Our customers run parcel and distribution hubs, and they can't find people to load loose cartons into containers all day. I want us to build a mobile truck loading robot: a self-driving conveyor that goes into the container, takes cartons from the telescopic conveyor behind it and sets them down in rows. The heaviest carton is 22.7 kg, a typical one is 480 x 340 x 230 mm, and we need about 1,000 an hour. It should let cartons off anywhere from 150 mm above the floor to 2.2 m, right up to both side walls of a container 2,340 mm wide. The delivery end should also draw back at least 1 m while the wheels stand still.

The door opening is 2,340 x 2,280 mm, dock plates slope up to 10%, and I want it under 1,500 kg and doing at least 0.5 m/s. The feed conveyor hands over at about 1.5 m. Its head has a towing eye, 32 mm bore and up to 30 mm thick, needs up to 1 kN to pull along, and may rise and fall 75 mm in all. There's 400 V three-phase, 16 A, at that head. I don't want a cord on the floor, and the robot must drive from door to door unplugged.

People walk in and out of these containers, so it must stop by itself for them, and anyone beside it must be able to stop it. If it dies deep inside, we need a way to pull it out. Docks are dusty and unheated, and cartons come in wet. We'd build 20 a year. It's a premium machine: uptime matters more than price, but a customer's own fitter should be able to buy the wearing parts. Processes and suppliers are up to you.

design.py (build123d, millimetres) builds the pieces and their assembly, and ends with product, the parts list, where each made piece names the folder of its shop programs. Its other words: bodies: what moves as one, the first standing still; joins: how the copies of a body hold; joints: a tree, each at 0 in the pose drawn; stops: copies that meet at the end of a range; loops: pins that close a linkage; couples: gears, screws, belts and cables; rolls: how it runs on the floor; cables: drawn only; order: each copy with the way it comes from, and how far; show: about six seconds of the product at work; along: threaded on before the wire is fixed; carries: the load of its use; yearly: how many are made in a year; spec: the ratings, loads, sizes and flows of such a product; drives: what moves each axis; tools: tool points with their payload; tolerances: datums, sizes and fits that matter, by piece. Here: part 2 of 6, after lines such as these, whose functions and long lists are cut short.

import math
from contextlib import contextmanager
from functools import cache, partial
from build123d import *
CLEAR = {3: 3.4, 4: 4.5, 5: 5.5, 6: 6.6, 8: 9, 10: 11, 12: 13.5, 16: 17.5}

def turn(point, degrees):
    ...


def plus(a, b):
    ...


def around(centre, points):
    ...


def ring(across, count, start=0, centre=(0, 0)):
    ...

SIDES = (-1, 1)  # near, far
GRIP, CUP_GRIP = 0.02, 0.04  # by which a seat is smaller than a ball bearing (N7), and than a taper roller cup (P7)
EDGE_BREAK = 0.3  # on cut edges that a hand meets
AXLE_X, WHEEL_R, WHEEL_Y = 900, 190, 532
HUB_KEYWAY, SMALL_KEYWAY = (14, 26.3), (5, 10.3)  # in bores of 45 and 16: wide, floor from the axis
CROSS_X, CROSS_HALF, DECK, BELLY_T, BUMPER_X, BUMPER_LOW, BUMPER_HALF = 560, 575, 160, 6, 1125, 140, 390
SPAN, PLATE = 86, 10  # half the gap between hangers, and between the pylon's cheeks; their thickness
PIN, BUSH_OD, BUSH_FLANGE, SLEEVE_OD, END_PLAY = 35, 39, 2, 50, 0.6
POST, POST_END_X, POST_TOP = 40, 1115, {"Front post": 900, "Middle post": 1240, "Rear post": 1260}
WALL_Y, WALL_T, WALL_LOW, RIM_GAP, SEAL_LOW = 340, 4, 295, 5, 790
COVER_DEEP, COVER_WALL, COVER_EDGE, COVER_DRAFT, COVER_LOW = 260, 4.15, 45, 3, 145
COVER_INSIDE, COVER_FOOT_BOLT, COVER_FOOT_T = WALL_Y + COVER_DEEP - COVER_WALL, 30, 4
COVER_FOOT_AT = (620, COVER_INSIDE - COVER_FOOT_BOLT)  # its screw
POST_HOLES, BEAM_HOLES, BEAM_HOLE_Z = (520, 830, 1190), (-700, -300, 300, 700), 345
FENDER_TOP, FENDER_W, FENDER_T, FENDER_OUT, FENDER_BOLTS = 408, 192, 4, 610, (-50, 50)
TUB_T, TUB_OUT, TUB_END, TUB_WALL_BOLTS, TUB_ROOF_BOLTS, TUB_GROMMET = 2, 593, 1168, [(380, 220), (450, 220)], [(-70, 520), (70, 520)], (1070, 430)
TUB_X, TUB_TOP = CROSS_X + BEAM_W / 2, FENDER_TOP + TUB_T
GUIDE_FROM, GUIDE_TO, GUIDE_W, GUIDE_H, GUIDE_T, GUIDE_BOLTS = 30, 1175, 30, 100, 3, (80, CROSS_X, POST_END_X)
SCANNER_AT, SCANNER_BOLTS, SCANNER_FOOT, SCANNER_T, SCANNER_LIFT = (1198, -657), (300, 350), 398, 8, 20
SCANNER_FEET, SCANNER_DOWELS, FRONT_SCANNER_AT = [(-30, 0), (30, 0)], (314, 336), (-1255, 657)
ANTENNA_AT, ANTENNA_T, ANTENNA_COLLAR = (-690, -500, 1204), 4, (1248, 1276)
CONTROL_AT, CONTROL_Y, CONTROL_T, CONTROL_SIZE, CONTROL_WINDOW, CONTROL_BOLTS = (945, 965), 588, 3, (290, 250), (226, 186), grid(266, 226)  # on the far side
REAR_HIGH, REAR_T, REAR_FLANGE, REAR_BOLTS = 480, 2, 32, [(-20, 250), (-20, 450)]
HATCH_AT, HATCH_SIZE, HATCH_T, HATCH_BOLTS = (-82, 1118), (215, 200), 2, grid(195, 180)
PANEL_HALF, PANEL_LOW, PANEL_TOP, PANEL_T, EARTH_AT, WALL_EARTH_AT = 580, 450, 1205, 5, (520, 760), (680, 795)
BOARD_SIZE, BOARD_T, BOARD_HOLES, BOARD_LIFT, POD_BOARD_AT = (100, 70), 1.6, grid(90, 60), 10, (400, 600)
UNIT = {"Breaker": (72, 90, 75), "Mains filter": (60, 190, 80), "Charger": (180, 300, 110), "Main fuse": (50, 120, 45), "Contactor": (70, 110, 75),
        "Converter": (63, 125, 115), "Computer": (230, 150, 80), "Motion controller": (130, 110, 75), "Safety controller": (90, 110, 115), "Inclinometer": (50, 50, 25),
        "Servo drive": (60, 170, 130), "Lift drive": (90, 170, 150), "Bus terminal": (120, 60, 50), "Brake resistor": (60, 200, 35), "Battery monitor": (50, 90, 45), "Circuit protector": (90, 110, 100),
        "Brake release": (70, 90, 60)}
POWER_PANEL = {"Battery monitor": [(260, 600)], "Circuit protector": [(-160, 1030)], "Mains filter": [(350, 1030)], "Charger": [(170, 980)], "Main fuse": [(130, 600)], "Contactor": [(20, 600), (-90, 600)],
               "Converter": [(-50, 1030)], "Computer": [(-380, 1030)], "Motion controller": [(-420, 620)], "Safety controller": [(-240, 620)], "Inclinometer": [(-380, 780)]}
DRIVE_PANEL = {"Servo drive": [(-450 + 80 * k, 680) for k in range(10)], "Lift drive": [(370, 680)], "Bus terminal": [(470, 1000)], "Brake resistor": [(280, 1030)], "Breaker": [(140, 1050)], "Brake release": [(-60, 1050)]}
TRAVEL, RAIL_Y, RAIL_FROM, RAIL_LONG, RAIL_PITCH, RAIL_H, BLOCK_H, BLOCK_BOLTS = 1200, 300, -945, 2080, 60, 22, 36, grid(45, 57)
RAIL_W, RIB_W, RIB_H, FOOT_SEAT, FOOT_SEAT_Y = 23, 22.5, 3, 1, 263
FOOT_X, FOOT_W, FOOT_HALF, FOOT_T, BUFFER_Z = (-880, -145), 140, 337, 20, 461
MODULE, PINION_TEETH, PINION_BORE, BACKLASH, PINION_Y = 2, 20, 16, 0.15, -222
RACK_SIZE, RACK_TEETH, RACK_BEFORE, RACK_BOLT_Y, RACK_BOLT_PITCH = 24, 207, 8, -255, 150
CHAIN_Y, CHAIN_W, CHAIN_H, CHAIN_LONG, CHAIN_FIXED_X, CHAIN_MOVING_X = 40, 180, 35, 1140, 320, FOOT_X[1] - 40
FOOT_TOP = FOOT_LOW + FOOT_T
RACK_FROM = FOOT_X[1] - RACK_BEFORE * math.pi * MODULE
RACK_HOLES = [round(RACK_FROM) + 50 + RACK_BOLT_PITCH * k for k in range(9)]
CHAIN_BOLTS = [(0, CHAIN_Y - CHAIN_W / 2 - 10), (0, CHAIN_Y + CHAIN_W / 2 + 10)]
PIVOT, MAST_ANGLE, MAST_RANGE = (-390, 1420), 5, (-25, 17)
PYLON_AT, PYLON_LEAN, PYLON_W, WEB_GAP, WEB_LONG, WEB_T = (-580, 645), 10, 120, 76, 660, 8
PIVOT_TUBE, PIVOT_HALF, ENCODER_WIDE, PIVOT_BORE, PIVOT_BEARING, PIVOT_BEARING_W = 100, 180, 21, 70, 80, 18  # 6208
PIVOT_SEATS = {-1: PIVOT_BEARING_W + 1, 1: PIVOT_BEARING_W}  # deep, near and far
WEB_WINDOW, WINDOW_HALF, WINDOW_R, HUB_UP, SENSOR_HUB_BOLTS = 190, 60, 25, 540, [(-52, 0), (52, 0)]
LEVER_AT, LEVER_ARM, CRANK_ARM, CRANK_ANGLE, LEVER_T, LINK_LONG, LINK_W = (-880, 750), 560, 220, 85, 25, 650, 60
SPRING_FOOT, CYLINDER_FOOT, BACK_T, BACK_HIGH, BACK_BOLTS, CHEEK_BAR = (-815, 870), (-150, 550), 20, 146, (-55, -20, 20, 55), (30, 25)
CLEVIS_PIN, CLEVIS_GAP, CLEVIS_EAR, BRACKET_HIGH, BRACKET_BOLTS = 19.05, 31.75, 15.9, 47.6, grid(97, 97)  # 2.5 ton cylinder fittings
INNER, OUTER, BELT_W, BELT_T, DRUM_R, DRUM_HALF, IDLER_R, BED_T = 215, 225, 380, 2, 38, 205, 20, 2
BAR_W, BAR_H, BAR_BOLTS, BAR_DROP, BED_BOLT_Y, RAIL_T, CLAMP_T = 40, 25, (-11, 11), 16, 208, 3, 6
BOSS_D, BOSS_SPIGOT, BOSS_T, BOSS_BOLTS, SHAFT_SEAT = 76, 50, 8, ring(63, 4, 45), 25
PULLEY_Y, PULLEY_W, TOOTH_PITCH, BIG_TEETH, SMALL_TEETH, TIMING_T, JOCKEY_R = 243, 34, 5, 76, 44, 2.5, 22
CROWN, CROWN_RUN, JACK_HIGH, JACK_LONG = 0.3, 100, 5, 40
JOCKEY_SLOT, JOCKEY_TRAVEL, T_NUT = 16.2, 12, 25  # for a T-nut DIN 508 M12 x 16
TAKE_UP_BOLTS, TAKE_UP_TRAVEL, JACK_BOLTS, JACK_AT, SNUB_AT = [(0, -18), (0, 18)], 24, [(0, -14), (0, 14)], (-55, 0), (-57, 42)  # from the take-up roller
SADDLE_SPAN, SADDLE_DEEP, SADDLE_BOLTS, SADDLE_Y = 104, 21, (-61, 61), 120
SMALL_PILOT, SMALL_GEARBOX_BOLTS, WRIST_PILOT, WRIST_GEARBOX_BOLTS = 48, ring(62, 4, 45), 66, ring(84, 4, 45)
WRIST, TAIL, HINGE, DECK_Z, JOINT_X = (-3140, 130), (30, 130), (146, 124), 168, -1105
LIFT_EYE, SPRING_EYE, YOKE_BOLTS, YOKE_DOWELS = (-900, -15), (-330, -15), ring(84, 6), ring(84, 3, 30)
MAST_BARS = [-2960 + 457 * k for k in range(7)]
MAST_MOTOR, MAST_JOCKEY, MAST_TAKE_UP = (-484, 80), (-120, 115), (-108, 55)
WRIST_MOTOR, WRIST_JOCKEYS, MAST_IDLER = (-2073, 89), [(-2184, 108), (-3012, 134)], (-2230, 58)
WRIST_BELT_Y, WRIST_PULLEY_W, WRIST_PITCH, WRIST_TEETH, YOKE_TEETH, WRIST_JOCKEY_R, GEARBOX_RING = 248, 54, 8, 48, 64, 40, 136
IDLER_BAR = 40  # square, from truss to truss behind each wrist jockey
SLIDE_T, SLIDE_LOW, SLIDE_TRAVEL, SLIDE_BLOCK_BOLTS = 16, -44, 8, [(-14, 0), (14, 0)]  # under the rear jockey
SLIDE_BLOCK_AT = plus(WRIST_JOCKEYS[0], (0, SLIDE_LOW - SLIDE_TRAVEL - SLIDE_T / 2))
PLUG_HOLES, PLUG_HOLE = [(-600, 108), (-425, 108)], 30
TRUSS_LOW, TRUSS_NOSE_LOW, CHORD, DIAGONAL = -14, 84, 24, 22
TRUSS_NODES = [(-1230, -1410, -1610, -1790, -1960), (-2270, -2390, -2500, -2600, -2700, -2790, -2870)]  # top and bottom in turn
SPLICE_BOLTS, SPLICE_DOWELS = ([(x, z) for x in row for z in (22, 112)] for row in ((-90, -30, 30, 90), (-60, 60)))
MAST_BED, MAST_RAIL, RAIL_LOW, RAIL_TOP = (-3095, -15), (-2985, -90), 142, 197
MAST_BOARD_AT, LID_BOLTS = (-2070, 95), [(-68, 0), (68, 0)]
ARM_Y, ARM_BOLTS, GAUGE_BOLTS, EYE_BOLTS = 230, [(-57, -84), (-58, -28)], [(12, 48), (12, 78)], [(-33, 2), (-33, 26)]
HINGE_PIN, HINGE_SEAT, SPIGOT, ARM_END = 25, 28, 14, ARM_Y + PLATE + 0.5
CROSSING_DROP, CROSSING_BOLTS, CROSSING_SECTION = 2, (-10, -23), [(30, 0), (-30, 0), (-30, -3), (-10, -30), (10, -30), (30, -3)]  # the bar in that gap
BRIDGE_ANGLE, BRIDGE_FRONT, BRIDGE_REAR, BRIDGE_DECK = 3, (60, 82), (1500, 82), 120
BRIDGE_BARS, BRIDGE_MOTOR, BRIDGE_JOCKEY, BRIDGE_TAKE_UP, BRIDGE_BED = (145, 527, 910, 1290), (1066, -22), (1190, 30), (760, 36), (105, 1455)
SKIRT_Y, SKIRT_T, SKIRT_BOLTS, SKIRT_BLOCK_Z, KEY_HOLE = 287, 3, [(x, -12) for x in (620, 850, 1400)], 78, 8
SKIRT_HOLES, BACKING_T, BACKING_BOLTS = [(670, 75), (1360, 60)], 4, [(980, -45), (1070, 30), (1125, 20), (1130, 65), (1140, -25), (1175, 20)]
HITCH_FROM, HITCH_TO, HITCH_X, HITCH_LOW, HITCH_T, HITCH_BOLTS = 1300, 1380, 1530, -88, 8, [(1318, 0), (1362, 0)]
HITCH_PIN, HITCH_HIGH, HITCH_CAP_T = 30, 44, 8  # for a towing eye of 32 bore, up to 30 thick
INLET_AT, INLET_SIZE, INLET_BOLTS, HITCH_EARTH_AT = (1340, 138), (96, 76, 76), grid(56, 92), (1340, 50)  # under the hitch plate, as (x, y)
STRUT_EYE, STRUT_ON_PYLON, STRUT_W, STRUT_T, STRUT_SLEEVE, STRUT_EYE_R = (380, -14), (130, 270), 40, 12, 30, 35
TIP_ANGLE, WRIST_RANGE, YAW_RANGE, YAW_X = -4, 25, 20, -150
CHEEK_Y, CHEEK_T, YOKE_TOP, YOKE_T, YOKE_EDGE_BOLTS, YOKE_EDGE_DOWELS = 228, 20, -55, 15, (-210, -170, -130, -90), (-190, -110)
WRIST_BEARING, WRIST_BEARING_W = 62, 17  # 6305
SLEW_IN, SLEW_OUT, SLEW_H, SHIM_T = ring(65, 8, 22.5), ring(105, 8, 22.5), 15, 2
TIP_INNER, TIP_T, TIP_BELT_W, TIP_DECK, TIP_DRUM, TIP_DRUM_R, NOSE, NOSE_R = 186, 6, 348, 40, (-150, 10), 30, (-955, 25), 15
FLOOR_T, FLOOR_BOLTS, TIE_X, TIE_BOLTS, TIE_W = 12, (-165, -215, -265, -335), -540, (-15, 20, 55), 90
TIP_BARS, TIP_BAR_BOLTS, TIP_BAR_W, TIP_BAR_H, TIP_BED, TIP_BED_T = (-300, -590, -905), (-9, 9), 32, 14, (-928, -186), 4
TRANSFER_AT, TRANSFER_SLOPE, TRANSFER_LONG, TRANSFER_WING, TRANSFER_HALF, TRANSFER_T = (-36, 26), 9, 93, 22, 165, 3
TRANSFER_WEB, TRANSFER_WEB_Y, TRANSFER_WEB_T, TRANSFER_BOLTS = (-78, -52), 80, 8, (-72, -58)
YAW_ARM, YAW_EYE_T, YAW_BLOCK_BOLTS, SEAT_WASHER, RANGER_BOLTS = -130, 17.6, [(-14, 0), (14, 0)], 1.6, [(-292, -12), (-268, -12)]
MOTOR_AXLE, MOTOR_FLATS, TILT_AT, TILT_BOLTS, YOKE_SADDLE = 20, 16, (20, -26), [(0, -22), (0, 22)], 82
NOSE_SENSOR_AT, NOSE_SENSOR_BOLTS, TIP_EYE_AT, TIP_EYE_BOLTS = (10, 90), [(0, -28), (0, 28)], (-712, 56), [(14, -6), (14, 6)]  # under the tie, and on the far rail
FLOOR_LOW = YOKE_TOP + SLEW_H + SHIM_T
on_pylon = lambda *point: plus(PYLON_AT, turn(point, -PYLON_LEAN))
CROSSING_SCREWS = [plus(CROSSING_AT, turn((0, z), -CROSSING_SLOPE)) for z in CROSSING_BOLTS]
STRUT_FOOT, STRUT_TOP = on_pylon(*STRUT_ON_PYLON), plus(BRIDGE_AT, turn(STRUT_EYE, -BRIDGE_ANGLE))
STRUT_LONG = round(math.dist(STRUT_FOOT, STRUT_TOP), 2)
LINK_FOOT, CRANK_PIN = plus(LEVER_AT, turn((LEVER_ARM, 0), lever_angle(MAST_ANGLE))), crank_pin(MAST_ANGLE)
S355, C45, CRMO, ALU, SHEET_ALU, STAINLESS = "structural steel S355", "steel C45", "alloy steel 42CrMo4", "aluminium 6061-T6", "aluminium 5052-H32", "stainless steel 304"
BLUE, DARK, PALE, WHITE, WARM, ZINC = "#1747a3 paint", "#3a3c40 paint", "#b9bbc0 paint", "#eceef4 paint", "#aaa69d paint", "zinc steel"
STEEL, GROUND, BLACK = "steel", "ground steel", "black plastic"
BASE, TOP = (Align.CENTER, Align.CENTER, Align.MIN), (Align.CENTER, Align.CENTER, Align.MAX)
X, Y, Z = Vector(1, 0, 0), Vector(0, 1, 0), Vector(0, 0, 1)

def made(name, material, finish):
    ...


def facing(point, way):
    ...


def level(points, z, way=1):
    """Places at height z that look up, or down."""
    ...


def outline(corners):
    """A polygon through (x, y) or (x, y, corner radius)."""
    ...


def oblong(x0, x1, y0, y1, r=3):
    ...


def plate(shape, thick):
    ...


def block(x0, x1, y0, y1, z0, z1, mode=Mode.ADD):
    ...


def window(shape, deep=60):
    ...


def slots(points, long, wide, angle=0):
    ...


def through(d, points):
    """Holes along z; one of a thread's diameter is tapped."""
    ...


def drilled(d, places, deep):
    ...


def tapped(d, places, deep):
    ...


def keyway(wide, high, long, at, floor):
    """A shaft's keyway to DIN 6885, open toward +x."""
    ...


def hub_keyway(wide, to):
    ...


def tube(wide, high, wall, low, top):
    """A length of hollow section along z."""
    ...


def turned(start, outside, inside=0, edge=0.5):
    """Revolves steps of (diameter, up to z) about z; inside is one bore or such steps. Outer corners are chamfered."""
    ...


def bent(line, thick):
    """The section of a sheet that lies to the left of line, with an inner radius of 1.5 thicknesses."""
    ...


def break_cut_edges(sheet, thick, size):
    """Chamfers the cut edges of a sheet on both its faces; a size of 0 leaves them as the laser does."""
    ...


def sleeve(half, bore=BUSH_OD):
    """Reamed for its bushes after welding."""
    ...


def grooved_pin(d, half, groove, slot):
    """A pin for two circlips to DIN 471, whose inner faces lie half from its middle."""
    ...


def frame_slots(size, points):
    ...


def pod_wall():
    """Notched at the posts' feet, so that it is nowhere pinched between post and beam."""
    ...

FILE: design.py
@made("Far wall", SHEET_ALU, BLUE)
def make_far_wall():
    with BuildPart() as wall:
        add(pod_wall())
        through(CLEAR[6], around(CONTROL_AT, CONTROL_BOLTS))
    return wall.part


@made("Hatch", SHEET_ALU, "#38332f paint")
def make_hatch():
    """Opens the cable duct between wall and panel."""
    with BuildPart() as hatch:
        plate(oblong(-HATCH_SIZE[0] / 2, HATCH_SIZE[0] / 2, -HATCH_SIZE[1] / 2, HATCH_SIZE[1] / 2, 6), HATCH_T)
        through(CLEAR[4], HATCH_BOLTS)
    return hatch.part


@made("Rear cover", SHEET_ALU, BLUE)
def make_rear_cover(edge=EDGE_BREAK):
    """Closes the channel above the bumper; its outer face is y = 0."""
    half, low = WALL_Y - 2.5 * REAR_T - 0.5, REAR_BOLTS[0][1] - 25  # its lower part ends just short of the bends
    with BuildPart() as sheet:
        plate(Plane.XY.offset(low) * bent([(WALL_Y, -REAR_FLANGE), (WALL_Y, 0), (-WALL_Y, 0), (-WALL_Y, -REAR_FLANGE)], REAR_T), REAR_HIGH - low)
        extrude(Plane.XZ * outline([(-half, 0, 3), (half, 0, 3), (half, low), (-half, low)]), amount=REAR_T, dir=-Y)
        break_cut_edges(sheet, REAR_T, edge)
        drilled(CLEAR[4], [facing((s * WALL_Y, *p), s * X) for s in SIDES for p in REAR_BOLTS], REAR_T)
    return sheet.part


def unit_bolts(name):
    return [(0, s * (UNIT[name][1] / 2 + 10)) for s in SIDES]


def panel(units):
    with BuildPart() as sheet:
        plate(oblong(-PANEL_HALF, PANEL_HALF, PANEL_LOW, PANEL_TOP, 10), PANEL_T)
        frame_slots(5, [(s * CROSS_X, z) for s in SIDES for z in POST_HOLES])
        through(5, [plus(at, p) for name, places in units.items() for at in places for p in unit_bolts(name)])
        through(4, [EARTH_AT])
    return sheet.part


@made("Power panel", SHEET_ALU, "aluminium")
def make_power_panel():
    with BuildPart() as sheet:
        add(panel(POWER_PANEL))
        through(3, around(POD_BOARD_AT, BOARD_HOLES))
    return sheet.part


@made("Drive panel", SHEET_ALU, "aluminium")
def make_drive_panel():
    return panel(DRIVE_PANEL)


@made("Fender", SHEET_ALU, WHITE)
def make_fender():
    """A channel over the wheel, with a tab that is screwed to the beam; its top is y = 0."""
    lip, start, tab, reach = 26, 2 * FENDER_T + 6, FENDER_TOP - BEAM_HOLE_Z + 14, FENDER_OUT - WALL_Y - WALL_T
    with BuildPart() as fender:
        plate(Plane.XY.offset(start) * bent([(FENDER_W / 2, -lip), (FENDER_W / 2, 0), (-FENDER_W / 2, 0), (-FENDER_W / 2, -lip)], FENDER_T), reach - 2 * start)
        extrude(Plane.ZY * bent([(reach, -lip), (reach, 0), (reach - start, 0)], FENDER_T), amount=FENDER_W / 2 - 12, both=True)
        extrude(Plane.ZY * bent([(start, 0), (0, 0), (0, -tab)], FENDER_T), amount=70, both=True)
        drilled(CLEAR[6], level([(x, BEAM_HOLE_Z - FENDER_TOP) for x in FENDER_BOLTS], FENDER_T), FENDER_T)
        drilled(5, [facing((x, 0, y - WALL_Y - WALL_T), Y) for x, y in TUB_ROOF_BOLTS], FENDER_T)
    return fender.part


def on_tub(x, y):
    return facing((x - TUB_X, 0, y - WALL_Y - WALL_T), Y)


def tub(edge):
    """Shuts the pod off from a wheel: a wall on the cross member, and a roof over the fender to the cover's end. Its top is y = 0."""
    end, out, post_x = TUB_END - TUB_X, TUB_OUT - WALL_Y - WALL_T, POST_END_X - TUB_X
    with BuildPart() as sheet:
        plate(Plane.XY.offset(1) * bent([(15, 0), (0, 0), (0, DECK + 2 - TUB_TOP)], TUB_T), out - 1)
        extrude(Plane.XZ * outline([(15, 1), (end, 1, 3), (end - (out - 1) * math.tan(math.radians(COVER_DRAFT)), out, COVER_EDGE - 5), (15, out)]), amount=TUB_T, dir=-Y)
        window(Plane.XZ * oblong(post_x - POST / 2 - 3, post_x + POST / 2 + 3, -10, POST + 3, 8))
        break_cut_edges(sheet, TUB_T, edge)
        drilled(CLEAR[6], [facing((0, z - TUB_TOP, y - WALL_Y - WALL_T), -X) for y, z in TUB_WALL_BOLTS], TUB_T)
        drilled(CLEAR[5], [on_tub(AXLE_X + x, y) for x, y in TUB_ROOF_BOLTS], TUB_T)
        window(Plane.XZ * slots([(COVER_FOOT_AT[0] - TUB_X, COVER_FOOT_AT[1] - WALL_Y - WALL_T)], 18, 7))
    return sheet.part


@made("Right tub", SHEET_ALU, DARK)
def make_right_tub(edge=EDGE_BREAK):
    """Near rear and far front, where a scanner's cable passes."""
    with BuildPart() as sheet:
        add(tub(edge))
        drilled(20, [on_tub(*TUB_GROMMET)], TUB_T)
    return sheet.part


@made("Left tub", SHEET_ALU, DARK)
def make_left_tub(edge=EDGE_BREAK):
    with BuildPart() as sheet:
        add(mirror(tub(edge), Plane.YZ, mode=Mode.PRIVATE))
    return sheet.part


SCANNER_SEAT = (SCANNER_AT[0] - POST_END_X, -SCANNER_AT[1] - WALL_Y - WALL_T - POST)  # from the post's outer face
SCANNER_SCREWS = around(SCANNER_SEAT, SCANNER_FEET)


@made("Scanner bracket", S355, DARK)
def make_scanner_bracket(edge=EDGE_BREAK):
    """Reaches out through the wheel arch, and is dowelled so that it goes back as it was aligned; its top is y = 0."""
    thick, half, (x, z) = SCANNER_T, 20, SCANNER_SEAT
    with BuildPart() as bracket:
        extrude(Plane.ZY * bent([(30, 0), (0, 0), (0, SCANNER_BOLTS[0] - 14 - SCANNER_FOOT)], thick), amount=half, both=True)
        extrude(Plane.XZ * outline([(-half, 30), (half, 30), (half, z - 45, 8), (x + 42, z - 25, 15), (x + 42, z + 30, 15), (-half, z + 30, 40)]), amount=thick, dir=-Y)
        break_cut_edges(bracket, thick, edge)
        drilled(CLEAR[5], level([(0, h - SCANNER_FOOT) for h in SCANNER_BOLTS], thick), thick)
        drilled(6, level([(0, h - SCANNER_FOOT) for h in SCANNER_DOWELS], thick), thick)
        drilled(CLEAR[5], [facing((a, 0, b), Y) for a, b in SCANNER_SCREWS], thick)
    return bracket.part


@made("Scanner block", ALU, DARK)
def make_scanner_block():
    with BuildPart() as piece:
        Box(80, 40, SCANNER_LIFT, align=BASE)
        through(CLEAR[5], SCANNER_FEET)
    return piece.part


@made("Antenna bracket", SHEET_ALU, "aluminium")
def make_antenna_bracket():
    """Bonded inside the near cover, so that the antenna comes off with it; its top is y = 0."""
    reach = COVER_INSIDE + ANTENNA_AT[1]
    with BuildPart() as bracket:
        extrude(Plane.ZY * bent([(reach + 18, 0), (0, 0), (0, -70)], ANTENNA_T), amount=25, both=True)
        drilled(CLEAR[8], [facing((0, 0, reach), Y)], ANTENNA_T)
    return bracket.part


@made("Conveyor guide", "aluminium 6063-T6", "#c9c9cf paint")
def make_conveyor_guide():
    """Stiffens the wall's top, and keeps the feed conveyor's head off it; z runs along the pod."""
    with BuildPart() as guide:
        tube(GUIDE_H, GUIDE_W, GUIDE_T, GUIDE_FROM, GUIDE_TO)
        places = [facing((0, GUIDE_W / 2, x), Y) for x in GUIDE_BOLTS]
        drilled(CLEAR[5], places, GUIDE_W)
        drilled(13, places, GUIDE_T)  # for the screws' heads
    return guide.part


# ---------------------------------------------------------------- carriage and lift
def foot():
    """The seats of the four rail blocks are milled in one plane after welding."""
    with BuildPart() as foot_:
        plate(oblong(-FOOT_W / 2, FOOT_W / 2, -FOOT_HALF, FOOT_HALF, 8), FOOT_T)
        with Locations((0, FOOT_SEAT_Y + FOOT_W / 2), (0, -FOOT_SEAT_Y - FOOT_W / 2)):
            Box(FOOT_W, FOOT_W, FOOT_SEAT, align=BASE, mode=Mode.SUBTRACT)
        through(CLEAR[8], [plus(p, (0, s * RAIL_Y)) for s in SIDES for p in BLOCK_BOLTS])
    return foot_.part


@made("Front foot", S355, WARM)
def make_front_foot():
    return foot()


@made("Rear foot", S355, WARM)
def make_rear_foot():
    with BuildPart() as foot_:
        add(foot())
        through(SMALL_PILOT, [(0, PINION_Y)])
        through(CLEAR[5], [plus(p, (0, PINION_Y)) for p in SMALL_GEARBOX_BOLTS])
        through(6, [plus(p, (CHAIN_MOVING_X - FOOT_X[1], 0)) for p in CHAIN_BOLTS])
    return foot_.part


BACK_X, BACK_BOLT_Y = CYLINDER_FOOT[0] + BRACKET_HIGH, SPAN + PLATE + CHEEK_BAR[1] / 2


@made("Pylon cheek", S355, "#77716a paint")
def make_pylon_cheek():
    front, rear, head, (x, z), (across, up) = FOOT_X[0] - 60, BACK_X, 64, PIVOT, STRUT_ON_PYLON
    lobe = [(*on_pylon(PYLON_W / 2, up - 110), 40), (*on_pylon(across + 40, up - 35), 40), (*on_pylon(across + 40, up + 35), 40), (*on_pylon(PYLON_W / 2, up + 110), 40)]
    with BuildPart() as cheek:
        plate(outline([(front, FOOT_TOP), (rear, FOOT_TOP), (rear, 645, 15), (*on_pylon(PYLON_W / 2, 10), 80), *lobe, (*on_pylon(PYLON_W / 2, 660), 100), (x + head, z - 25, 50), (x + head, z + head, 62), (x - 32, z + head, 55),
                       (*on_pylon(-PYLON_W / 2, 720), 60), (*on_pylon(-PYLON_W / 2, 60), 50), (*plus(SPRING_FOOT, (20, 50)), 40), (*plus(SPRING_FOOT, (-45, 50)), 40), (front, LEVER_AT[1] + 20, 50),
                       (front, CRANK_PIN[1] + 50, 20), (CRANK_PIN[0] + 38, CRANK_PIN[1], 25), (front, CRANK_PIN[1] - 50, 10)]), PLATE)
        through(PIVOT_TUBE + 0.4, [PIVOT])
        through(PIN, [LEVER_AT, SPRING_FOOT, STRUT_FOOT])
    return cheek.part


def cable_window(grow):
    return oblong(*(s * (WINDOW_HALF + grow) for s in SIDES + SIDES), WINDOW_R + grow)


@made("Pylon web", S355, "#77716a paint")
def make_pylon_web():
    with BuildPart() as web:
        plate(oblong(-SPAN, SPAN, 0, WEB_LONG, 2), WEB_T)
        window(Pos(0, WEB_WINDOW) * cable_window(0))
        through(4, around((0, HUB_UP), SENSOR_HUB_BOLTS))
    return web.part


@made("Gusset", S355, WARM)
def make_gusset():
    with BuildPart() as gusset:
        plate(outline([(12, 0), (150, 0), (150, 15), (15, 155), (0, 155), (0, 12)]), PLATE)
    return gusset.part


@made("Cylinder plate", S355, WARM)
def make_cylinder_plate():
    """Lies across the cheeks' rear edges."""
    with BuildPart() as back:
        Box(2 * (SPAN + PLATE + CHEEK_BAR[1]), BACK_HIGH, BACK_T, align=BASE)
        through(12, BRACKET_BOLTS)
        through(CLEAR[10], [(s * BACK_BOLT_Y, z) for s in SIDES for z in BACK_BOLTS])
    return back.part


@made("Cheek bar", S355, "#77716a paint")
def make_cheek_bar():
    with BuildPart() as bar:
        Box(CHEEK_BAR[1], BACK_HIGH, CHEEK_BAR[0], align=TOP)
        through(10, [(0, z) for z in BACK_BOLTS])
    return bar.part


ENCODER_BOLTS = ring(90, 2)


@made("Pivot tube", S355, "#77716a paint")
def make_pivot_tube(stock=0):
    """Seats for two 6208 bearings, bored after welding; the far one locates, and the near one has room behind it."""
    seat = PIVOT_BEARING - GRIP - 2 * stock
    with BuildPart() as tube_:
        turned(-PIVOT_HALF, [(PIVOT_TUBE, PIVOT_HALF)], [(seat, PIVOT_SEATS[-1] - PIVOT_HALF), (PIVOT_BORE, PIVOT_HALF - PIVOT_SEATS[1]), (seat, PIVOT_HALF)], 1)
        tapped(4, level(ENCODER_BOLTS, PIVOT_HALF), 10)
    return tube_.part


@made("Distance tube", ALU, "aluminium")
def make_distance_tube():
    """Takes the end screws' clamping between the pivot's inner rings, and is so thick that it lies in line for the shaft."""
    half = PIVOT_HALF - PIVOT_BEARING_W
    with BuildPart() as tube_:
        turned(-half, [(50, 3 - half), (PIVOT_BORE - 3, half - 3), (50, half)], 41)
    return tube_.part


@made("Lever", S355, WARM)
def make_lever(edge=EDGE_BREAK):
    """A bell crank: the long arm lies along x."""
    crank = lambda *p: turn(p, CRANK_ANGLE)
    with BuildPart() as lever:
        plate(outline([(-60, -60, 55), (LEVER_ARM + 28, -28, 26), (LEVER_ARM + 28, 28, 26), (58, 56, 40), (*crank(CRANK_ARM + 24, -26), 22), (*crank(CRANK_ARM + 24, 21), 21), (*crank(CRANK_ARM - 50, 21), 60)]), LEVER_T)
        break_cut_edges(lever, LEVER_T, edge)
        through(SLEEVE_OD + 0.4, [(0, 0)])
        through(23, [(LEVER_ARM, 0)])
        through(22.2, [crank(CRANK_ARM, 0)])
    return lever.part


LINK_WALL, FORK_T, FORK_OUT = 3, 12, 95
LINK_SLEEVE, LINK_PIN = LINK_W / 2 + 4, LINK_W / 2 - LINK_WALL + END_PLAY


@made("Lift link", S355, WARM)
def make_lift_link():
    with BuildPart() as link:
        tube(LINK_W, LINK_W, LINK_WALL, FORK_OUT, LINK_LONG + 32)
        chamfer(link.edges().filter_by(Plane.XY), EDGE_BREAK)
        drilled(SLEEVE_OD, [facing((0, LINK_W / 2, LINK_LONG), Y)], LINK_W)
    return link.part


@made("Link sleeve", S355, WARM)
def make_link_sleeve():
    return sleeve(LINK_SLEEVE)


@made("Link fork", S355, WARM)
def make_link_fork():
    half = LINK_W / 2 - 2 * LINK_WALL
    with BuildPart() as fork:
        plate(outline([(-half, -half - 2, half - 1), (half, -half - 2, half - 1), (half, FORK_OUT + 50, 2), (-half, FORK_OUT + 50, 2)]), FORK_T)
        through(20, [(0, 0)])
    return fork.part


@made("Link pin", CRMO, GROUND)
def make_link_pin():
    return grooved_pin(19.95, LINK_PIN, 19, 1.3)


@made("Bridge strut", S355, BLUE)
def make_bridge_strut():
    """Props the bridge from the pylon, so that its tail keeps its height within 30 either way as the mast pitches and the boom retracts."""
    eyes = [(0, 0), (STRUT_LONG, 0)]
    with BuildPart() as strut:
        with BuildSketch():
            Rectangle(STRUT_LONG, STRUT_W, align=(Align.MIN, Align.CENTER))
            with Locations(*eyes):
                Circle(STRUT_EYE_R)
        extrude(amount=STRUT_T)
        through(SLEEVE_OD + 0.4, eyes)
    return strut.part


@made("Strut sleeve", S355, BLUE)
def make_strut_sleeve():
    return sleeve(STRUT_SLEEVE)


def pinion_teeth():
    pitch = MODULE * PINION_TEETH / 2
    base, root, tip = pitch * math.cos(math.radians(20)), pitch - 1.25 * MODULE, pitch + MODULE
    involute = lambda r: math.sqrt(r * r / base ** 2 - 1) - math.acos(base / r)
    half = lambda r: math.degrees((math.pi * MODULE / 2 - BACKLASH) / (2 * pitch) + involute(pitch) - involute(r))
    radii = [base + (tip - base) * (k / 5) ** 1.5 for k in range(6)]
    with BuildSketch() as teeth:
        with BuildLine():
            for k in range(PINION_TEETH):
                at = lambda r, angle: turn((r, 0), angle + 360 * k / PINION_TEETH)
                Line(at(root, -half(base)), at(base, -half(base)))
                Spline(*[at(r, -half(r)) for r in radii])
                RadiusArc(at(tip, -half(tip)), at(tip, half(tip)), -tip)
                Spline(*[at(r, half(r)) for r in radii[::-1]])
                Line(at(base, half(base)), at(root, half(base)))
                RadiusArc(at(root, half(base)), at(root, 360 / PINION_TEETH - half(base)), -root)
        make_face()
    return teeth.sketch


def make_pinion_blank(bore=PINION_BORE):
    with BuildPart() as blank:
        turned(0, [(MODULE * (PINION_TEETH + 2), PULLEY_W)], bore, 0)
    return blank.part


@made("Pinion", "case-hardening steel 16MnCr5", "steel")
def make_pinion():
    with BuildPart() as pinion:
        add(make_pinion_blank())
        extrude(pinion_teeth(), amount=PULLEY_W, dir=Z, mode=Mode.INTERSECT)
        hub_keyway(*SMALL_KEYWAY)
    return pinion.part


@made("Rack", C45, STEEL)
def make_rack():
    """Its pitch line is the x axis, and its teeth point to +y."""
    pitch, slope = math.pi * MODULE, math.tan(math.radians(20))
    mouth, floor = pitch / 4 + MODULE * slope, pitch / 4 - 1.25 * MODULE * slope
    gaps = [(k * pitch + x, y) for k in range(1, RACK_TEETH) for x, y in ((-mouth, MODULE), (-floor, -1.25 * MODULE), (floor, -1.25 * MODULE), (mouth, MODULE))]
    with BuildPart() as rack:
        plate(outline([(0, MODULE - RACK_SIZE), (RACK_TEETH * pitch, MODULE - RACK_SIZE), (RACK_TEETH * pitch, MODULE), *gaps[::-1], (0, MODULE)]), RACK_SIZE)
        through(CLEAR[6], [(x - RACK_FROM, RACK_BOLT_Y - PINION_Y + MODULE * PINION_TEETH / 2) for x in RACK_HOLES])
    return rack.part


# ---------------------------------------------------------------- conveyor parts that mast and bridge share
def bar_bolts(bars, deck):
    return [(x + dx, deck - BAR_DROP) for x in bars for dx in BAR_BOLTS]


def boss_seat(centre):
    through(BOSS_SPIGOT, [centre])
    through(6, around(centre, BOSS_BOLTS))


def take_up_seat(centre):
    """The belt turns back round the take-up roller and again round a snub roller, so that it is drawn up by twice the roller's travel."""
    window(slots([centre], TAKE_UP_TRAVEL + CLEAR[8], CLEAR[8]))
    through(CLEAR[8], [plus(centre, SNUB_AT)])
    through(6, around(centre, TAKE_UP_BOLTS) + around(plus(centre, JACK_AT), JACK_BOLTS))


def jockey_seat(centre):
    half = (T_NUT + JOCKEY_TRAVEL) / 2 + 2
    window(Pos(*centre) * oblong(-JOCKEY_SLOT / 2, JOCKEY_SLOT / 2, -half, half, 2))


def small_gearbox_seat(centre):
    through(SMALL_PILOT, [centre])
    through(CLEAR[5], around(centre, SMALL_GEARBOX_BOLTS))


@made("Cross bar", ALU, "aluminium")
def make_cross_bar():
    """Its top is y = 0."""
    with BuildPart() as bar:
        Box(BAR_W, BAR_H, 2 * INNER, align=(Align.CENTER, Align.MAX, Align.CENTER))
        for side in SIDES:
            tapped(6, level([(x, BED_T - BAR_DROP) for x in BAR_BOLTS], side * INNER, side), 21)
        tapped(5, [facing((0, 0, s * BED_BOLT_Y), Y) for s in SIDES], 11)
        tapped(4, [facing((0, -BAR_H, y - SADDLE_Y), -Y) for y in SADDLE_BOLTS], 9)
    return bar.part


def bed(ends, bars, edge):
    with BuildPart() as sheet:
        plate(oblong(*ends, 0.5 - INNER, INNER - 0.5), BED_T)
        break_cut_edges(sheet, BED_T, edge)
        through(CLEAR[5], [(x, s * BED_BOLT_Y) for x in bars for s in SIDES])
    return sheet.part


def clamp_plate(wide, low, top, bolts, d, thick=CLAMP_T):
    with BuildPart() as clamp:
        plate(oblong(-wide / 2, wide / 2, low, top, 4), thick)
        through(CLEAR[d], [(x, 0) for x in bolts])
    return clamp.part


DRUM_SEAT, DRUM_END, DRUM_GRIP, DRUM_FLOAT = 71, 20, 0.09, 0.5


@made("Roller tube", ALU, "aluminium")
def make_roller_tube():
    """Crowned, so that the belt keeps to its middle."""
    seat, bore = DRUM_SEAT / 2, 34
    half = [(DRUM_R, DRUM_HALF - CROWN_RUN), (DRUM_R - CROWN, DRUM_HALF), (seat + 0.5, DRUM_HALF), (seat, DRUM_HALF - 0.5), (seat, DRUM_HALF - DRUM_END), (bore, DRUM_HALF - DRUM_END)]
    with BuildPart() as tube_:
        revolve(Plane.XZ * outline(half + [(r, -z) for r, z in half[::-1]]), Axis.Z)
    return tube_.part


@made("Idler end", ALU, "aluminium")
def make_idler_end():
    """Seat for a 6005 bearing."""
    with BuildPart() as end:
        turned(-DRUM_END, [(DRUM_SEAT + DRUM_GRIP, 0)], [(41, -12), (47 - GRIP, 0)])
    return end.part


@made("Drum end", ALU, "aluminium")
def make_drum_end():
    with BuildPart() as end:
        turned(-DRUM_END, [(DRUM_SEAT + DRUM_GRIP, 0)], 24)
    return end.part


DRUM_KEY = (5, 5, 25, PULLEY_Y + PULLEY_W / 2, 5)


@made("Drum shaft", C45, "steel")
def make_drum_shaft():
    """Journals for two 6004 bearings, and the pulley's seat at +z."""
    shoulder = INNER - DRUM_FLOAT / 2
    with BuildPart() as shaft:
        turned(-INNER - 12, [(20, -shoulder), (24.07, DRUM_END - DRUM_HALF), (25, DRUM_HALF - DRUM_END), (24.07, shoulder), (20, PULLEY_Y), (15.98, PULLEY_Y + PULLEY_W - 0.5)], edge=0.4)
        keyway(*DRUM_KEY)
        tapped(6, level([(0, 0)], PULLEY_Y + PULLEY_W - 0.5), 16)
    return shaft.part


@made("Drum housing", ALU, WHITE)
def make_drum_housing():
    """Seat for a 6004 bearing; its flange lies on z = 0."""
    with BuildPart() as housing:
        turned(INNER - OUTER, [(BOSS_SPIGOT - 0.05, 0), (BOSS_D, BOSS_T)], [(42 - GRIP, 12 + INNER - OUTER), (36, 4), (22, BOSS_T)])
        through(CLEAR[6], BOSS_BOLTS)
    return housing.part


def idler_shaft(half):
    with BuildPart() as shaft:
        turned(-half, [(25, 12 - DRUM_HALF), (30, DRUM_HALF - 12), (25, half)])
        tapped(10, level([(0, 0)], half) + level([(0, 0)], -half, -1), 24)
    return shaft.part


def spacer(d, bore, long):
    with BuildPart() as bush:
        turned(0, [(d, long)], bore)
    return bush.part


@made("Idler spacer", ALU, "aluminium")
def make_idler_spacer():
    return spacer(32, 25.2, INNER - DRUM_HALF)


TAKE_UP_HALF = 28


@made("Take-up plate", STAINLESS, "stainless steel")
def make_take_up_plate():
    with BuildPart() as slide:
        plate(oblong(-TAKE_UP_HALF, TAKE_UP_HALF, -30, 30, 5), CLAMP_T)
        through(CLEAR[8], [(0, 0)])
        window(slots(TAKE_UP_BOLTS, TAKE_UP_TRAVEL + CLEAR[6], CLEAR[6]))
    return slide.part

@made("Jack block", STAINLESS, "stainless steel")
def make_jack_block():
    with BuildPart() as piece:
        Box(16, 44, 2 * JACK_HIGH, align=BASE)
        through(CLEAR[6], JACK_BOLTS)
        drilled(5, [facing((-8, 0, JACK_HIGH), -X)], 16)
    return piece.part


# ---------------------------------------------------------------- mast
def root_plate(shaft_seat):
    tail = HINGE[0] - DRUM_R - 6
    with BuildPart() as side:
        plate(outline([(JOINT_X, DECK_Z), (JOINT_X, TRUSS_LOW), (-780, -62, 400), (-200, -40, 500), (48, -74, 45), (62, 8, 20), (tail + 15, 14, 24), (tail + 15, 62, 20), (tail, 112, 30), (tail, DECK_Z - 4, 6), (TAIL[0], DECK_Z)]), OUTER - INNER)
        boss_seat((0, 0))
        boss_seat(TAIL)
        take_up_seat(MAST_TAKE_UP)
        through(shaft_seat, [LIFT_EYE, SPRING_EYE])
        through(SPIGOT, around(HINGE, ARM_BOLTS))
        through(CLEAR[6], bar_bolts([x for x in MAST_BARS if x > JOINT_X], DECK_Z) + CROSSING_SCREWS)
        through(CLEAR[10], [(JOINT_X + x, z) for x, z in SPLICE_BOLTS if x > 0])
        through(10, [(JOINT_X + x, z) for x, z in SPLICE_DOWELS if x > 0])
    return side.part


@made("Near root plate", ALU, WARM)
def make_near_root_plate():
    with BuildPart() as side:
        add(root_plate(SHAFT_SEAT))
        small_gearbox_seat(MAST_MOTOR)
        jockey_seat(MAST_JOCKEY)
        through(PLUG_HOLE, PLUG_HOLES)  # to reach the gearmotor's plugs
    return side.part


@made("Far root plate", ALU, WARM)
def make_far_root_plate():
    return root_plate(PIN)


def truss():
    nose = WRIST[0] - DRUM_R
    low = lambda x: TRUSS_LOW + (TRUSS_NOSE_LOW - TRUSS_LOW) * (x - JOINT_X) / (WRIST[0] - JOINT_X)
    node = lambda x, top: (x, DECK_Z - CHORD - 4 + DIAGONAL / 2 if top else low(x) + CHORD - DIAGONAL / 2)
    with BuildPart() as side:
        plate(outline([(JOINT_X, DECK_Z), (nose, DECK_Z, 36), (nose, low(nose), 40), (JOINT_X, TRUSS_LOW)]), OUTER - INNER)
        for nodes in TRUSS_NODES:
            corners = [node(nodes[0], False), *(node(x, k % 2 == 0) for k, x in enumerate(nodes)), node(nodes[-1], False)]
            for k in range(len(corners) - 2):
                window(offset(offset(outline(corners[k:k + 3]), -DIAGONAL / 2 - 6, mode=Mode.PRIVATE), 6, mode=Mode.PRIVATE))
        through(SHAFT_SEAT, [WRIST])
        through(CLEAR[8], [MAST_IDLER])
        through(CLEAR[6], bar_bolts([x for x in MAST_BARS if x < JOINT_X], DECK_Z))
        through(CLEAR[10], [(JOINT_X + x, z) for x, z in SPLICE_BOLTS if x < 0])
        through(10, [(JOINT_X + x, z) for x, z in SPLICE_DOWELS if x < 0])
    return side.part


@made("Near truss", ALU, WHITE)
def make_near_truss():
    with BuildPart() as side:
        add(truss())
        through(WRIST_PILOT, [WRIST_MOTOR])
        through(CLEAR[8], around(WRIST_MOTOR, WRIST_GEARBOX_BOLTS))
        window(slots(WRIST_JOCKEYS[:1], 16.5 + 2 * SLIDE_TRAVEL, 16.5, 90))
        through(16.5, WRIST_JOCKEYS[1:])
        through(CLEAR[6], around(SLIDE_BLOCK_AT, SLIDE_BLOCK_BOLTS))
    return side.part


@made("Gearbox ring", ALU, "#939093 paint")
def make_gearbox_ring():
    """Stiffens the truss round the wrist's gearbox; its flat lies under the rail."""
    with BuildPart() as ring_:
        Cylinder(GEARBOX_RING / 2, PLATE, align=BASE)
        split(bisect_by=Plane.XZ.offset(WRIST_MOTOR[1] + 1 - RAIL_LOW), keep=Keep.TOP)
        through(44, [(0, 0)])
        through(CLEAR[8], WRIST_GEARBOX_BOLTS)
    return ring_.part


@made("Jockey slide", S355, ZINC)
def make_jockey_slide():
    """Lies between the truss and the rear idler bar; a screw from below draws it down and holds it against the belt."""
    with BuildPart() as slide:
        block(-20, 20, SLIDE_LOW, 20, 0, SLIDE_T)
        through(16.5, [(0, 0)])
        tapped(8, [facing((0, SLIDE_LOW, SLIDE_T / 2), -Y)], 26)
    return slide.part


@made("Slide block", S355, ZINC)
def make_slide_block():
    with BuildPart() as anchor:
        Box(44, SLIDE_T, SLIDE_T, align=BASE)
        through(6, SLIDE_BLOCK_BOLTS)
        drilled(CLEAR[8], [facing((0, -SLIDE_T / 2, SLIDE_T / 2), -Y)], SLIDE_T)
    return anchor.part


def idler_bar(near):
    """The nut of a wrist jockey. It reaches to the far truss, so that both trusses take the jockey's moment, and it tilts no more than 0.15 degrees."""
    with BuildPart() as bar:
        block(-IDLER_BAR / 2, IDLER_BAR / 2, -IDLER_BAR / 2, IDLER_BAR / 2, -INNER, near)
        tapped(16, level([(0, 0)], near), 36)
        tapped(10, level([(0, 0)], -INNER, -1), 24)
    return bar.part


@made("Front idler bar", ALU, "aluminium")
def make_front_idler_bar():
    with BuildPart() as bar:
        add(idler_bar(INNER))
        tapped(4, [facing((0, -IDLER_BAR / 2, y - SADDLE_Y), -Y) for y in SADDLE_BOLTS], 9)
    return bar.part


@made("Rear idler bar", ALU, "aluminium")
def make_rear_idler_bar():
    return idler_bar(INNER - SLIDE_T)


@made("Far truss", ALU, WHITE)
def make_far_truss():
    with BuildPart() as side:
        add(truss())
        window(slots(WRIST_JOCKEYS[:1], CLEAR[10] + 2 * SLIDE_TRAVEL, CLEAR[10], 90))
        through(CLEAR[10], WRIST_JOCKEYS[1:])
        through(3, around(MAST_BOARD_AT, BOARD_HOLES))
        through(4, around(MAST_BOARD_AT, LID_BOLTS))
    return side.part


@made("Splice plate", S355, ZINC)
def make_splice_plate():
    with BuildPart() as splice:
        plate(oblong(-110, 110, 4, 132, 8), PLATE)
        through(10, SPLICE_BOLTS + SPLICE_DOWELS)
    return splice.part


@made("Cross shaft", CRMO, GROUND)
def make_cross_shaft():
    """Carries the lift link, the gas spring or the bridge's strut. It is clamped to the near side plate and slides in the far one, through which it is drawn out by its tapped end."""
    near, far = OUTER - 0.5, -OUTER - 4
    with BuildPart() as shaft:
        turned(far, [(PIN - 0.05, INNER), (SHAFT_SEAT - 0.04, near)], edge=1)
        tapped(10, level([(0, 0)], near) + level([(0, 0)], far, -1), 24)
    return shaft.part


@made("Transfer bar", ALU, "#55565a aluminium")
def make_transfer_bar():
    """Fills the gap between the mast's belt and the bridge's to under 5 on each side, and carries flaps over it; its top is y = 0."""
    with BuildPart() as bar:
        extrude(outline(CROSSING_SECTION), amount=INNER, both=True)
        for side in SIDES:
            tapped(6, level([(0, y) for y in CROSSING_BOLTS], side * INNER, side), 18)
    return bar.part


@made("Pivot boss", C45, "#e2e4ea paint")
def make_pivot_boss():
    with BuildPart() as boss:
        turned(PIVOT_HALF + ENCODER_WIDE - OUTER, [(BOSS_SPIGOT - 0.05, 0), (BOSS_D, BOSS_T)], 40.03)
        through(CLEAR[6], BOSS_BOLTS)
    return boss.part


@made("Pivot shaft", CRMO, "steel")
def make_pivot_shaft():
    half = OUTER + BOSS_T - 0.5
    with BuildPart() as shaft:
        turned(-half, [(40, half)], edge=1)
        tapped(12, level([(0, 0)], half) + level([(0, 0)], -half, -1), 26)
    return shaft.part


@made("Pivot spacer", ALU, "aluminium")
def make_pivot_spacer():
    return spacer(49, 40.2, ENCODER_WIDE)


@made("Wrist shaft", CRMO, "steel")
def make_wrist_shaft():
    return idler_shaft(CHEEK_Y + WRIST_BEARING_W - 0.5)


@made("Mast bed", STAINLESS, "stainless steel")
def make_mast_bed(edge=EDGE_BREAK):
    return bed(MAST_BED, MAST_BARS, edge)


@made("Mast rail", SHEET_ALU, "#8f887e paint")
def make_mast_rail(edge=EDGE_BREAK):
    with BuildPart() as rail:
        plate(oblong(*MAST_RAIL, RAIL_LOW, RAIL_TOP, 8), RAIL_T)
        break_cut_edges(rail, RAIL_T, edge)
        through(CLEAR[6], bar_bolts(MAST_BARS, DECK_Z))
    return rail.part


@made("Rail clamp", ALU, WHITE)
def make_rail_clamp():
    return clamp_plate(46, -10, 42, BAR_BOLTS, 6)


@made("IO board", "FR4", "green")
def make_io_board():
    with BuildPart() as board:
        plate(oblong(-BOARD_SIZE[0] / 2, BOARD_SIZE[0] / 2, -BOARD_SIZE[1] / 2, BOARD_SIZE[1] / 2), BOARD_T)
        through(3.2, BOARD_HOLES)
    return board.part


LID_HIGH = 36


@made("Board lid", "PA12", "#3a3c40 plastic")
def make_board_lid():
    """Open toward the truss, with a cable slot at each end."""
    long, wide, wall = BOARD_SIZE[0] + 16, BOARD_SIZE[1] + 12, 2
    with BuildPart() as lid:
        plate(oblong(-long / 2, long / 2, -wide / 2, wide / 2, 6), LID_HIGH)
        plate(oblong(LID_BOLTS[0][0] - 7, LID_BOLTS[1][0] + 7, -8, 8, 5), 3)
        extrude(oblong(wall - long / 2, long / 2 - wall, wall - wide / 2, wide / 2 - wall, 4), amount=LID_HIGH - wall, dir=Z, mode=Mode.SUBTRACT)
        window(Plane.YZ * oblong(-26, 26, 10, 28, 4), long)
        through(CLEAR[4], LID_BOLTS)
    return lid.part


# ---------------------------------------------------------------- bridge
SKIRT_BLOCKS = [(x, SKIRT_BLOCK_Z) for x in BRIDGE_BARS[1:]]
SKIRT_BLOCK_BOLTS = [(x + dx, z) for x, z in SKIRT_BLOCKS for dx in BAR_BOLTS]


def bridge_side(shaft_seat):
    front, rear, low, (x, z) = BRIDGE_FRONT[0] - DRUM_R, BRIDGE_REAR[0] + DRUM_R, BRIDGE_DECK - 2 * DRUM_R, STRUT_EYE
    with BuildPart() as side:
        plate(outline([(front, BRIDGE_DECK, 34), (front, low, 34), (310, low, 15), (338, -28, 12), (x - 15, z - 29, 25), (x + 15, z - 29, 25), (x + 45, -28, 25), (950, -28, 15), (1000, -70, 20), (1140, -70, 20), (1190, -28, 15),
                       (1425, -28, 12), (1455, low - 2, 15), (rear, low, 34), (rear, BRIDGE_DECK, 34)]), OUTER - INNER)
        boss_seat(BRIDGE_REAR)
        take_up_seat(BRIDGE_TAKE_UP)
        through(SPIGOT, [BRIDGE_FRONT])
        through(CLEAR[6], bar_bolts(BRIDGE_BARS, BRIDGE_DECK) + SKIRT_BLOCK_BOLTS)
        through(shaft_seat, [STRUT_EYE])
        through(CLEAR[8], SKIRT_BOLTS)
        through(CLEAR[10], HITCH_BOLTS)
    return side.part


@made("Near bridge side", ALU, WHITE)
def make_near_bridge_side():
    with BuildPart() as side:
        add(bridge_side(SHAFT_SEAT))
        small_gearbox_seat(BRIDGE_MOTOR)
        jockey_seat(BRIDGE_JOCKEY)
    return side.part


@made("Far bridge side", ALU, WHITE)
def make_far_bridge_side():
    return bridge_side(PIN)


@made("Bridge shaft", C45, "steel")
def make_bridge_shaft():
    return idler_shaft(INNER - 0.2)


@made("Bridge bed", STAINLESS, "stainless steel")
def make_bridge_bed(edge=EDGE_BREAK):
    return bed(BRIDGE_BED, BRIDGE_BARS, edge)


def bridge_rail(end):
    """A guide strip on tabs; its front end swings inside the hinge arm."""
    low, top, tab = BRIDGE_DECK + 6, BRIDGE_DECK + 50, BRIDGE_DECK - BAR_DROP - 12
    with BuildPart() as rail:
        plate(oblong(45, end, low, top, 8), RAIL_T)
        for x in BRIDGE_BARS:
            plate(oblong(x - 24, x + 24, tab, top - 10) if x < end else oblong(BRIDGE_BARS[-2], x + 24, tab, BRIDGE_DECK - 2), RAIL_T)
        through(CLEAR[6], bar_bolts(BRIDGE_BARS, BRIDGE_DECK))
    return rail.part


@made("Near bridge rail", SHEET_ALU, "#939093 paint")
def make_near_bridge_rail():
    return bridge_rail(1550)


@made("Far bridge rail", SHEET_ALU, "#7f7c7b paint")
def make_far_bridge_rail():
    return bridge_rail(975)


@made("Hinge arm", ALU, WHITE)
def make_hinge_arm():
    """Fast to the mast's tail; the bridge swings between the two."""
    with BuildPart() as arm:
        plate(outline([(-80, -106, 20), (12, -110, 20), (72, -60, 15), (50, 36, 8), (36, 36, 4), (36, 94, 6), (-12, 94, 6), (-12, 38, 4), (-46, 38, 6), (-46, 6, 10), (-80, -14, 20)]), PLATE)
        through(HINGE_SEAT, [(0, 0)])
        through(SPIGOT, ARM_BOLTS)
        through(4, GAUGE_BOLTS + EYE_BOLTS)
    return arm.part


@made("Arm bush", C45, "blackened steel")
def make_arm_bush():
    """Spaces a hinge arm off its root plate, and takes the shear between them."""
    gap, reach = ARM_Y - OUTER, PLATE - 0.5
    with BuildPart() as bush:
        turned(-reach, [(SPIGOT - 0.03, 0), (28, gap), (SPIGOT - 0.03, gap + reach)], 10.5)
    return bush.part


@made("Hinge pin", STAINLESS, "stainless steel")
def make_hinge_pin():
    """Spigoted in the bridge's side, and clamped by the screw of the front roller's shaft."""
    with BuildPart() as pin:
        turned(0.5 - PLATE, [(SPIGOT - 0.03, 0), (HINGE_PIN - 0.05, ARM_END - OUTER)], 10.5)
    return pin.part


@made("Hinge guard", SHEET_ALU, "#939093 paint")
def make_hinge_guard():
    """Carries the near rail on over the hinge; it lies under the carton gauge."""
    with BuildPart() as guard:
        plate(outline([(-170, 58, 4), (-8, 58, 4), (-8, 38, 4), (32, 38, 4), (32, 98, 4), (-170, 98, 4)]), RAIL_T)
        through(CLEAR[4], GAUGE_BOLTS)
    return guard.part


@made("Skirt", SHEET_ALU, "#94929a paint")
def make_skirt():
    """Guards the toothed belt, and comes off by screws of its own. A key reaches the take-up's screws through it, so that the belt is tracked with the guard on."""
    with BuildPart() as skirt:
        plate(outline([(335, -36, 8), (880, -36, 20), (937, -92, 25), (1178, -92, 25), (1222, -34, 20), (1452, -34, 8), (1448, 86, 8), (1325, 92, 8), (1318, 118, 6), (1262, 118, 6), (1255, 96, 8), (975, 104, 8), (965, 126, 6),
                       (445, 126, 8), (440, 72, 10), (350, 72, 20), (325, 45, 15)]), SKIRT_T)
        through(CLEAR[6], SKIRT_BLOCK_BOLTS)
        through(CLEAR[8], SKIRT_BOLTS)
        through(CLEAR[4], BACKING_BOLTS)
        through(KEY_HOLE - 0.5, SKIRT_HOLES + around(BRIDGE_TAKE_UP, TAKE_UP_BOLTS))
        window(slots([BRIDGE_TAKE_UP], TAKE_UP_TRAVEL + KEY_HOLE, KEY_HOLE))
        window(slots([plus(BRIDGE_MOTOR, (12, 5))], 42, 14, 25))
    return skirt.part


@made("Skirt backing", S355, "#232428 paint")
def make_skirt_backing():
    """Shuts the near skirt's slot, behind which the drive pulley turns."""
    with BuildPart() as sheet:
        plate(oblong(968, 1188, -58, 78, 8), BACKING_T)
        through(4, BACKING_BOLTS)
    return sheet.part


SKIRT_GAP = SKIRT_Y - OUTER


@made("Skirt block", ALU, "aluminium")
def make_skirt_block():
    with BuildPart() as piece:
        Box(BAR_W, BAR_H, SKIRT_GAP, align=BASE)
        ends = [(x, 0) for x in BAR_BOLTS]
        tapped(6, level(ends, 0, -1) + level(ends, SKIRT_GAP), 15)
    return piece.part


@made("Skirt spacer", ALU, "aluminium")
def make_skirt_spacer():
    with BuildPart() as rod:
        Cylinder(12, SKIRT_GAP, align=BASE)
        tapped(8, level([(0, 0)], 0, -1) + level([(0, 0)], SKIRT_GAP), 18)
    return rod.part


@made("Short skirt clamp", ALU, WHITE)
def make_short_skirt_clamp():
    return clamp_plate(50, -36, 40, BAR_BOLTS, 6)


@made("Tall skirt clamp", ALU, WHITE)
def make_tall_skirt_clamp():
    return clamp_plate(50, -68, 80, BAR_BOLTS, 6)


@made("Hitch plate", S355, DARK)
def make_hitch_plate(edge=EDGE_BREAK):
    """Hangs between the bridge's sides, so that the feed conveyor's head stays at the bridge's tail as the boom retracts; its underside is y = 0."""
    high, nose = HITCH_BOLTS[0][1] + 16 - HITCH_LOW, HITCH_X + 35
    with BuildPart() as hitch:
        plate(Plane.XY.offset(HITCH_FROM) * bent([(INNER, -high), (INNER, 0), (-INNER, 0), (-INNER, -high)], HITCH_T), HITCH_TO - HITCH_FROM)
        extrude(Plane.XZ * outline([(-90, HITCH_TO), (90, HITCH_TO), (35, nose, 30), (-35, nose, 30)]), amount=HITCH_T, dir=-Y)
        break_cut_edges(hitch, HITCH_T, edge)
        drilled(24.2, [facing((0, 0, HITCH_X), Y)], HITCH_T)
        drilled(10, [facing((s * INNER, HITCH_LOW - z, x), s * X) for s in SIDES for x, z in HITCH_BOLTS], HITCH_T)
        for d, places in ((5, around(INLET_AT, INLET_BOLTS)), (4, [HITCH_EARTH_AT])):
            drilled(d, [facing((-y, 0, x), Y) for x, y in places], HITCH_T)
    return hitch.part


@made("Hitch pin", S355, DARK)
def make_hitch_pin():
    """Takes the towing eye of the feed conveyor, which swivels on it under the cap."""
    with BuildPart() as pin:
        turned(-HITCH_T - 6, [(24, 0), (45, 10), (HITCH_PIN, HITCH_HIGH)], edge=1.5)
        tapped(12, level([(0, 0)], HITCH_HIGH), 22)
    return pin.part


@made("Hitch cap", S355, ZINC)
def make_hitch_cap():
    """Keeps the towing eye from jumping off."""
    return spacer(55, CLEAR[12], HITCH_CAP_T)


# ---------------------------------------------------------------- wrist and tip
YOKE_BOLT_Z = YOKE_TOP - YOKE_T / 2
CHEEK_DOWELS = [(x, YOKE_BOLT_Z) for x in YOKE_EDGE_DOWELS]
TRANSFER_SCREWS = [(x, s * TRANSFER_WEB_Y) for x in TRANSFER_BOLTS for s in SIDES]


def yoke_cheek(side):
    """Seat for a 6305 bearing, open toward the truss."""
    with BuildPart() as cheek:
        plate(outline([(52, 52, 50), (-30, 52, 40), (-165, -44, 40), (-228, -44, 8), (-228, -76, 8), (-50, -76, 40), (52, -42, 50)]), CHEEK_T)
        drilled(WRIST_BEARING - GRIP, level([(0, 0)], CHEEK_T * (side > 0), side), WRIST_BEARING_W)
        through(WRIST_BEARING - 7, [(0, 0)])
        through(CLEAR[8], [(x, YOKE_BOLT_Z) for x in YOKE_EDGE_BOLTS])
        through(8, CHEEK_DOWELS)
    return cheek.part


@made("Near yoke cheek", ALU, WHITE)
def make_near_yoke_cheek():
    with BuildPart() as cheek:
        add(yoke_cheek(-1))
        through(6, YOKE_BOLTS)
        through(8, YOKE_DOWELS)
    return cheek.part


@made("Far yoke cheek", ALU, WHITE)
def make_far_yoke_cheek():
    return yoke_cheek(1)


@made("Yoke plate", ALU, "aluminium")
def make_yoke_plate():
    """About the yaw axis; its hole clears the bearing's inner ring."""
    half = [(TRANSFER_WEB[1] + 4 - YAW_X, TRANSFER_WEB_Y + 14, 10), (75, TRANSFER_WEB_Y + 45, 10), (75, CHEEK_Y, 2), (-75, CHEEK_Y, 2)]
    with BuildPart() as yoke:
        plate(outline(half + [(x, -y, r) for x, y, r in half[::-1]]), YOKE_T)
        through(CLEAR[5], around((-YAW_X, 0), TRANSFER_SCREWS))
        through(91, [(0, 0)])
        through(5, SLEW_OUT)
        through(8, [(0, YAW_ARM)])
        through(4, [(YOKE_SADDLE, y) for y in SADDLE_BOLTS])
        edge = lambda row: [facing((x - YAW_X, s * CHEEK_Y, YOKE_T / 2), s * Y) for x in row for s in SIDES]
        tapped(8, edge(YOKE_EDGE_BOLTS), 18)
        drilled(8, edge(YOKE_EDGE_DOWELS), 18)
    return yoke.part


@made("Transfer plate", STAINLESS, "stainless steel")
def make_transfer_plate(edge=EDGE_BREAK):
    """Lifts a carton's edge from the head roller to the crown of the tip's drum; its front is a V, so that the drum can yaw. Its top is z = 0."""
    half = [(0, TRANSFER_HALF, 6), (-TRANSFER_WING, TRANSFER_HALF, 6)]
    with BuildPart() as ramp:
        extrude(outline(half + [(-TRANSFER_LONG, 0, 30)] + [(x, -y, r) for x, y, r in half[::-1]]), amount=TRANSFER_T, dir=-Z)
        break_cut_edges(ramp, TRANSFER_T, edge)
    return ramp.part


@made("Transfer web", STAINLESS, "stainless steel")
def make_transfer_web():
    slope = math.radians(TRANSFER_SLOPE)
    under = lambda x: (x, TRANSFER_AT[1] - TRANSFER_T / math.cos(slope) + (TRANSFER_AT[0] - x) * math.tan(slope))
    with BuildPart() as web:
        plate(outline([*((x, YOKE_TOP) for x in TRANSFER_WEB), *map(under, TRANSFER_WEB[::-1])]), TRANSFER_WEB_T)
        tapped(5, [facing((x, YOKE_TOP, TRANSFER_WEB_T / 2), -Y) for x in TRANSFER_BOLTS], 12)
    return web.part


@made("Bearing shim", STAINLESS, "stainless steel")
def make_bearing_shim():
    with BuildPart() as shim:
        Cylinder(38.5, SHIM_T, align=BASE)
        through(50, [(0, 0)])
        through(CLEAR[5], SLEW_IN)
    return shim.part


@made("Tip floor", ALU, "aluminium")
def make_tip_floor():
    """About the yaw axis."""
    with BuildPart() as floor:
        plate(outline([(-200, -TIP_INNER, 2), (5, -TIP_INNER, 2), (55, -40, 30), (55, 40, 30), (5, TIP_INNER, 2), (-200, TIP_INNER, 2)]), FLOOR_T)
        through(CLEAR[5], SLEW_IN)
        window(oblong(-165, -95, -130, 130, 25))
        tapped(6, [facing((x - YAW_X, s * TIP_INNER, FLOOR_T / 2), s * Y) for x in FLOOR_BOLTS for s in SIDES], 16)
    return floor.part


@made("Tip tie", ALU, "aluminium")
def make_tip_tie():
    with BuildPart() as tie:
        with Locations((TIE_BOLTS[1], 0, 0)):
            Box(TIE_W, 2 * TIP_INNER, FLOOR_T, align=BASE)
        through(CLEAR[6], around((0, YAW_ARM), YAW_BLOCK_BOLTS))
        through(4, around(TILT_AT, TILT_BOLTS) + around(NOSE_SENSOR_AT, NOSE_SENSOR_BOLTS))
        tapped(6, [facing((x, s * TIP_INNER, FLOOR_T / 2), s * Y) for x in TIE_BOLTS for s in SIDES], 16)
    return tie.part


YOKE_LOW = YOKE_TOP - YOKE_T


@made("Cylinder block", ALU, "aluminium")
def make_cylinder_block():
    """Hangs under the tie and carries the yaw cylinder's rear eye."""
    high = FLOOR_LOW - YOKE_LOW
    with BuildPart() as piece:
        Box(44, 25, high, align=BASE)
        tapped(6, level(YAW_BLOCK_BOLTS, high), 15)
        tapped(8, level([(0, 0)], 0, -1), 15)
    return piece.part


TIP_TOP = TIP_DECK - TIP_BED_T
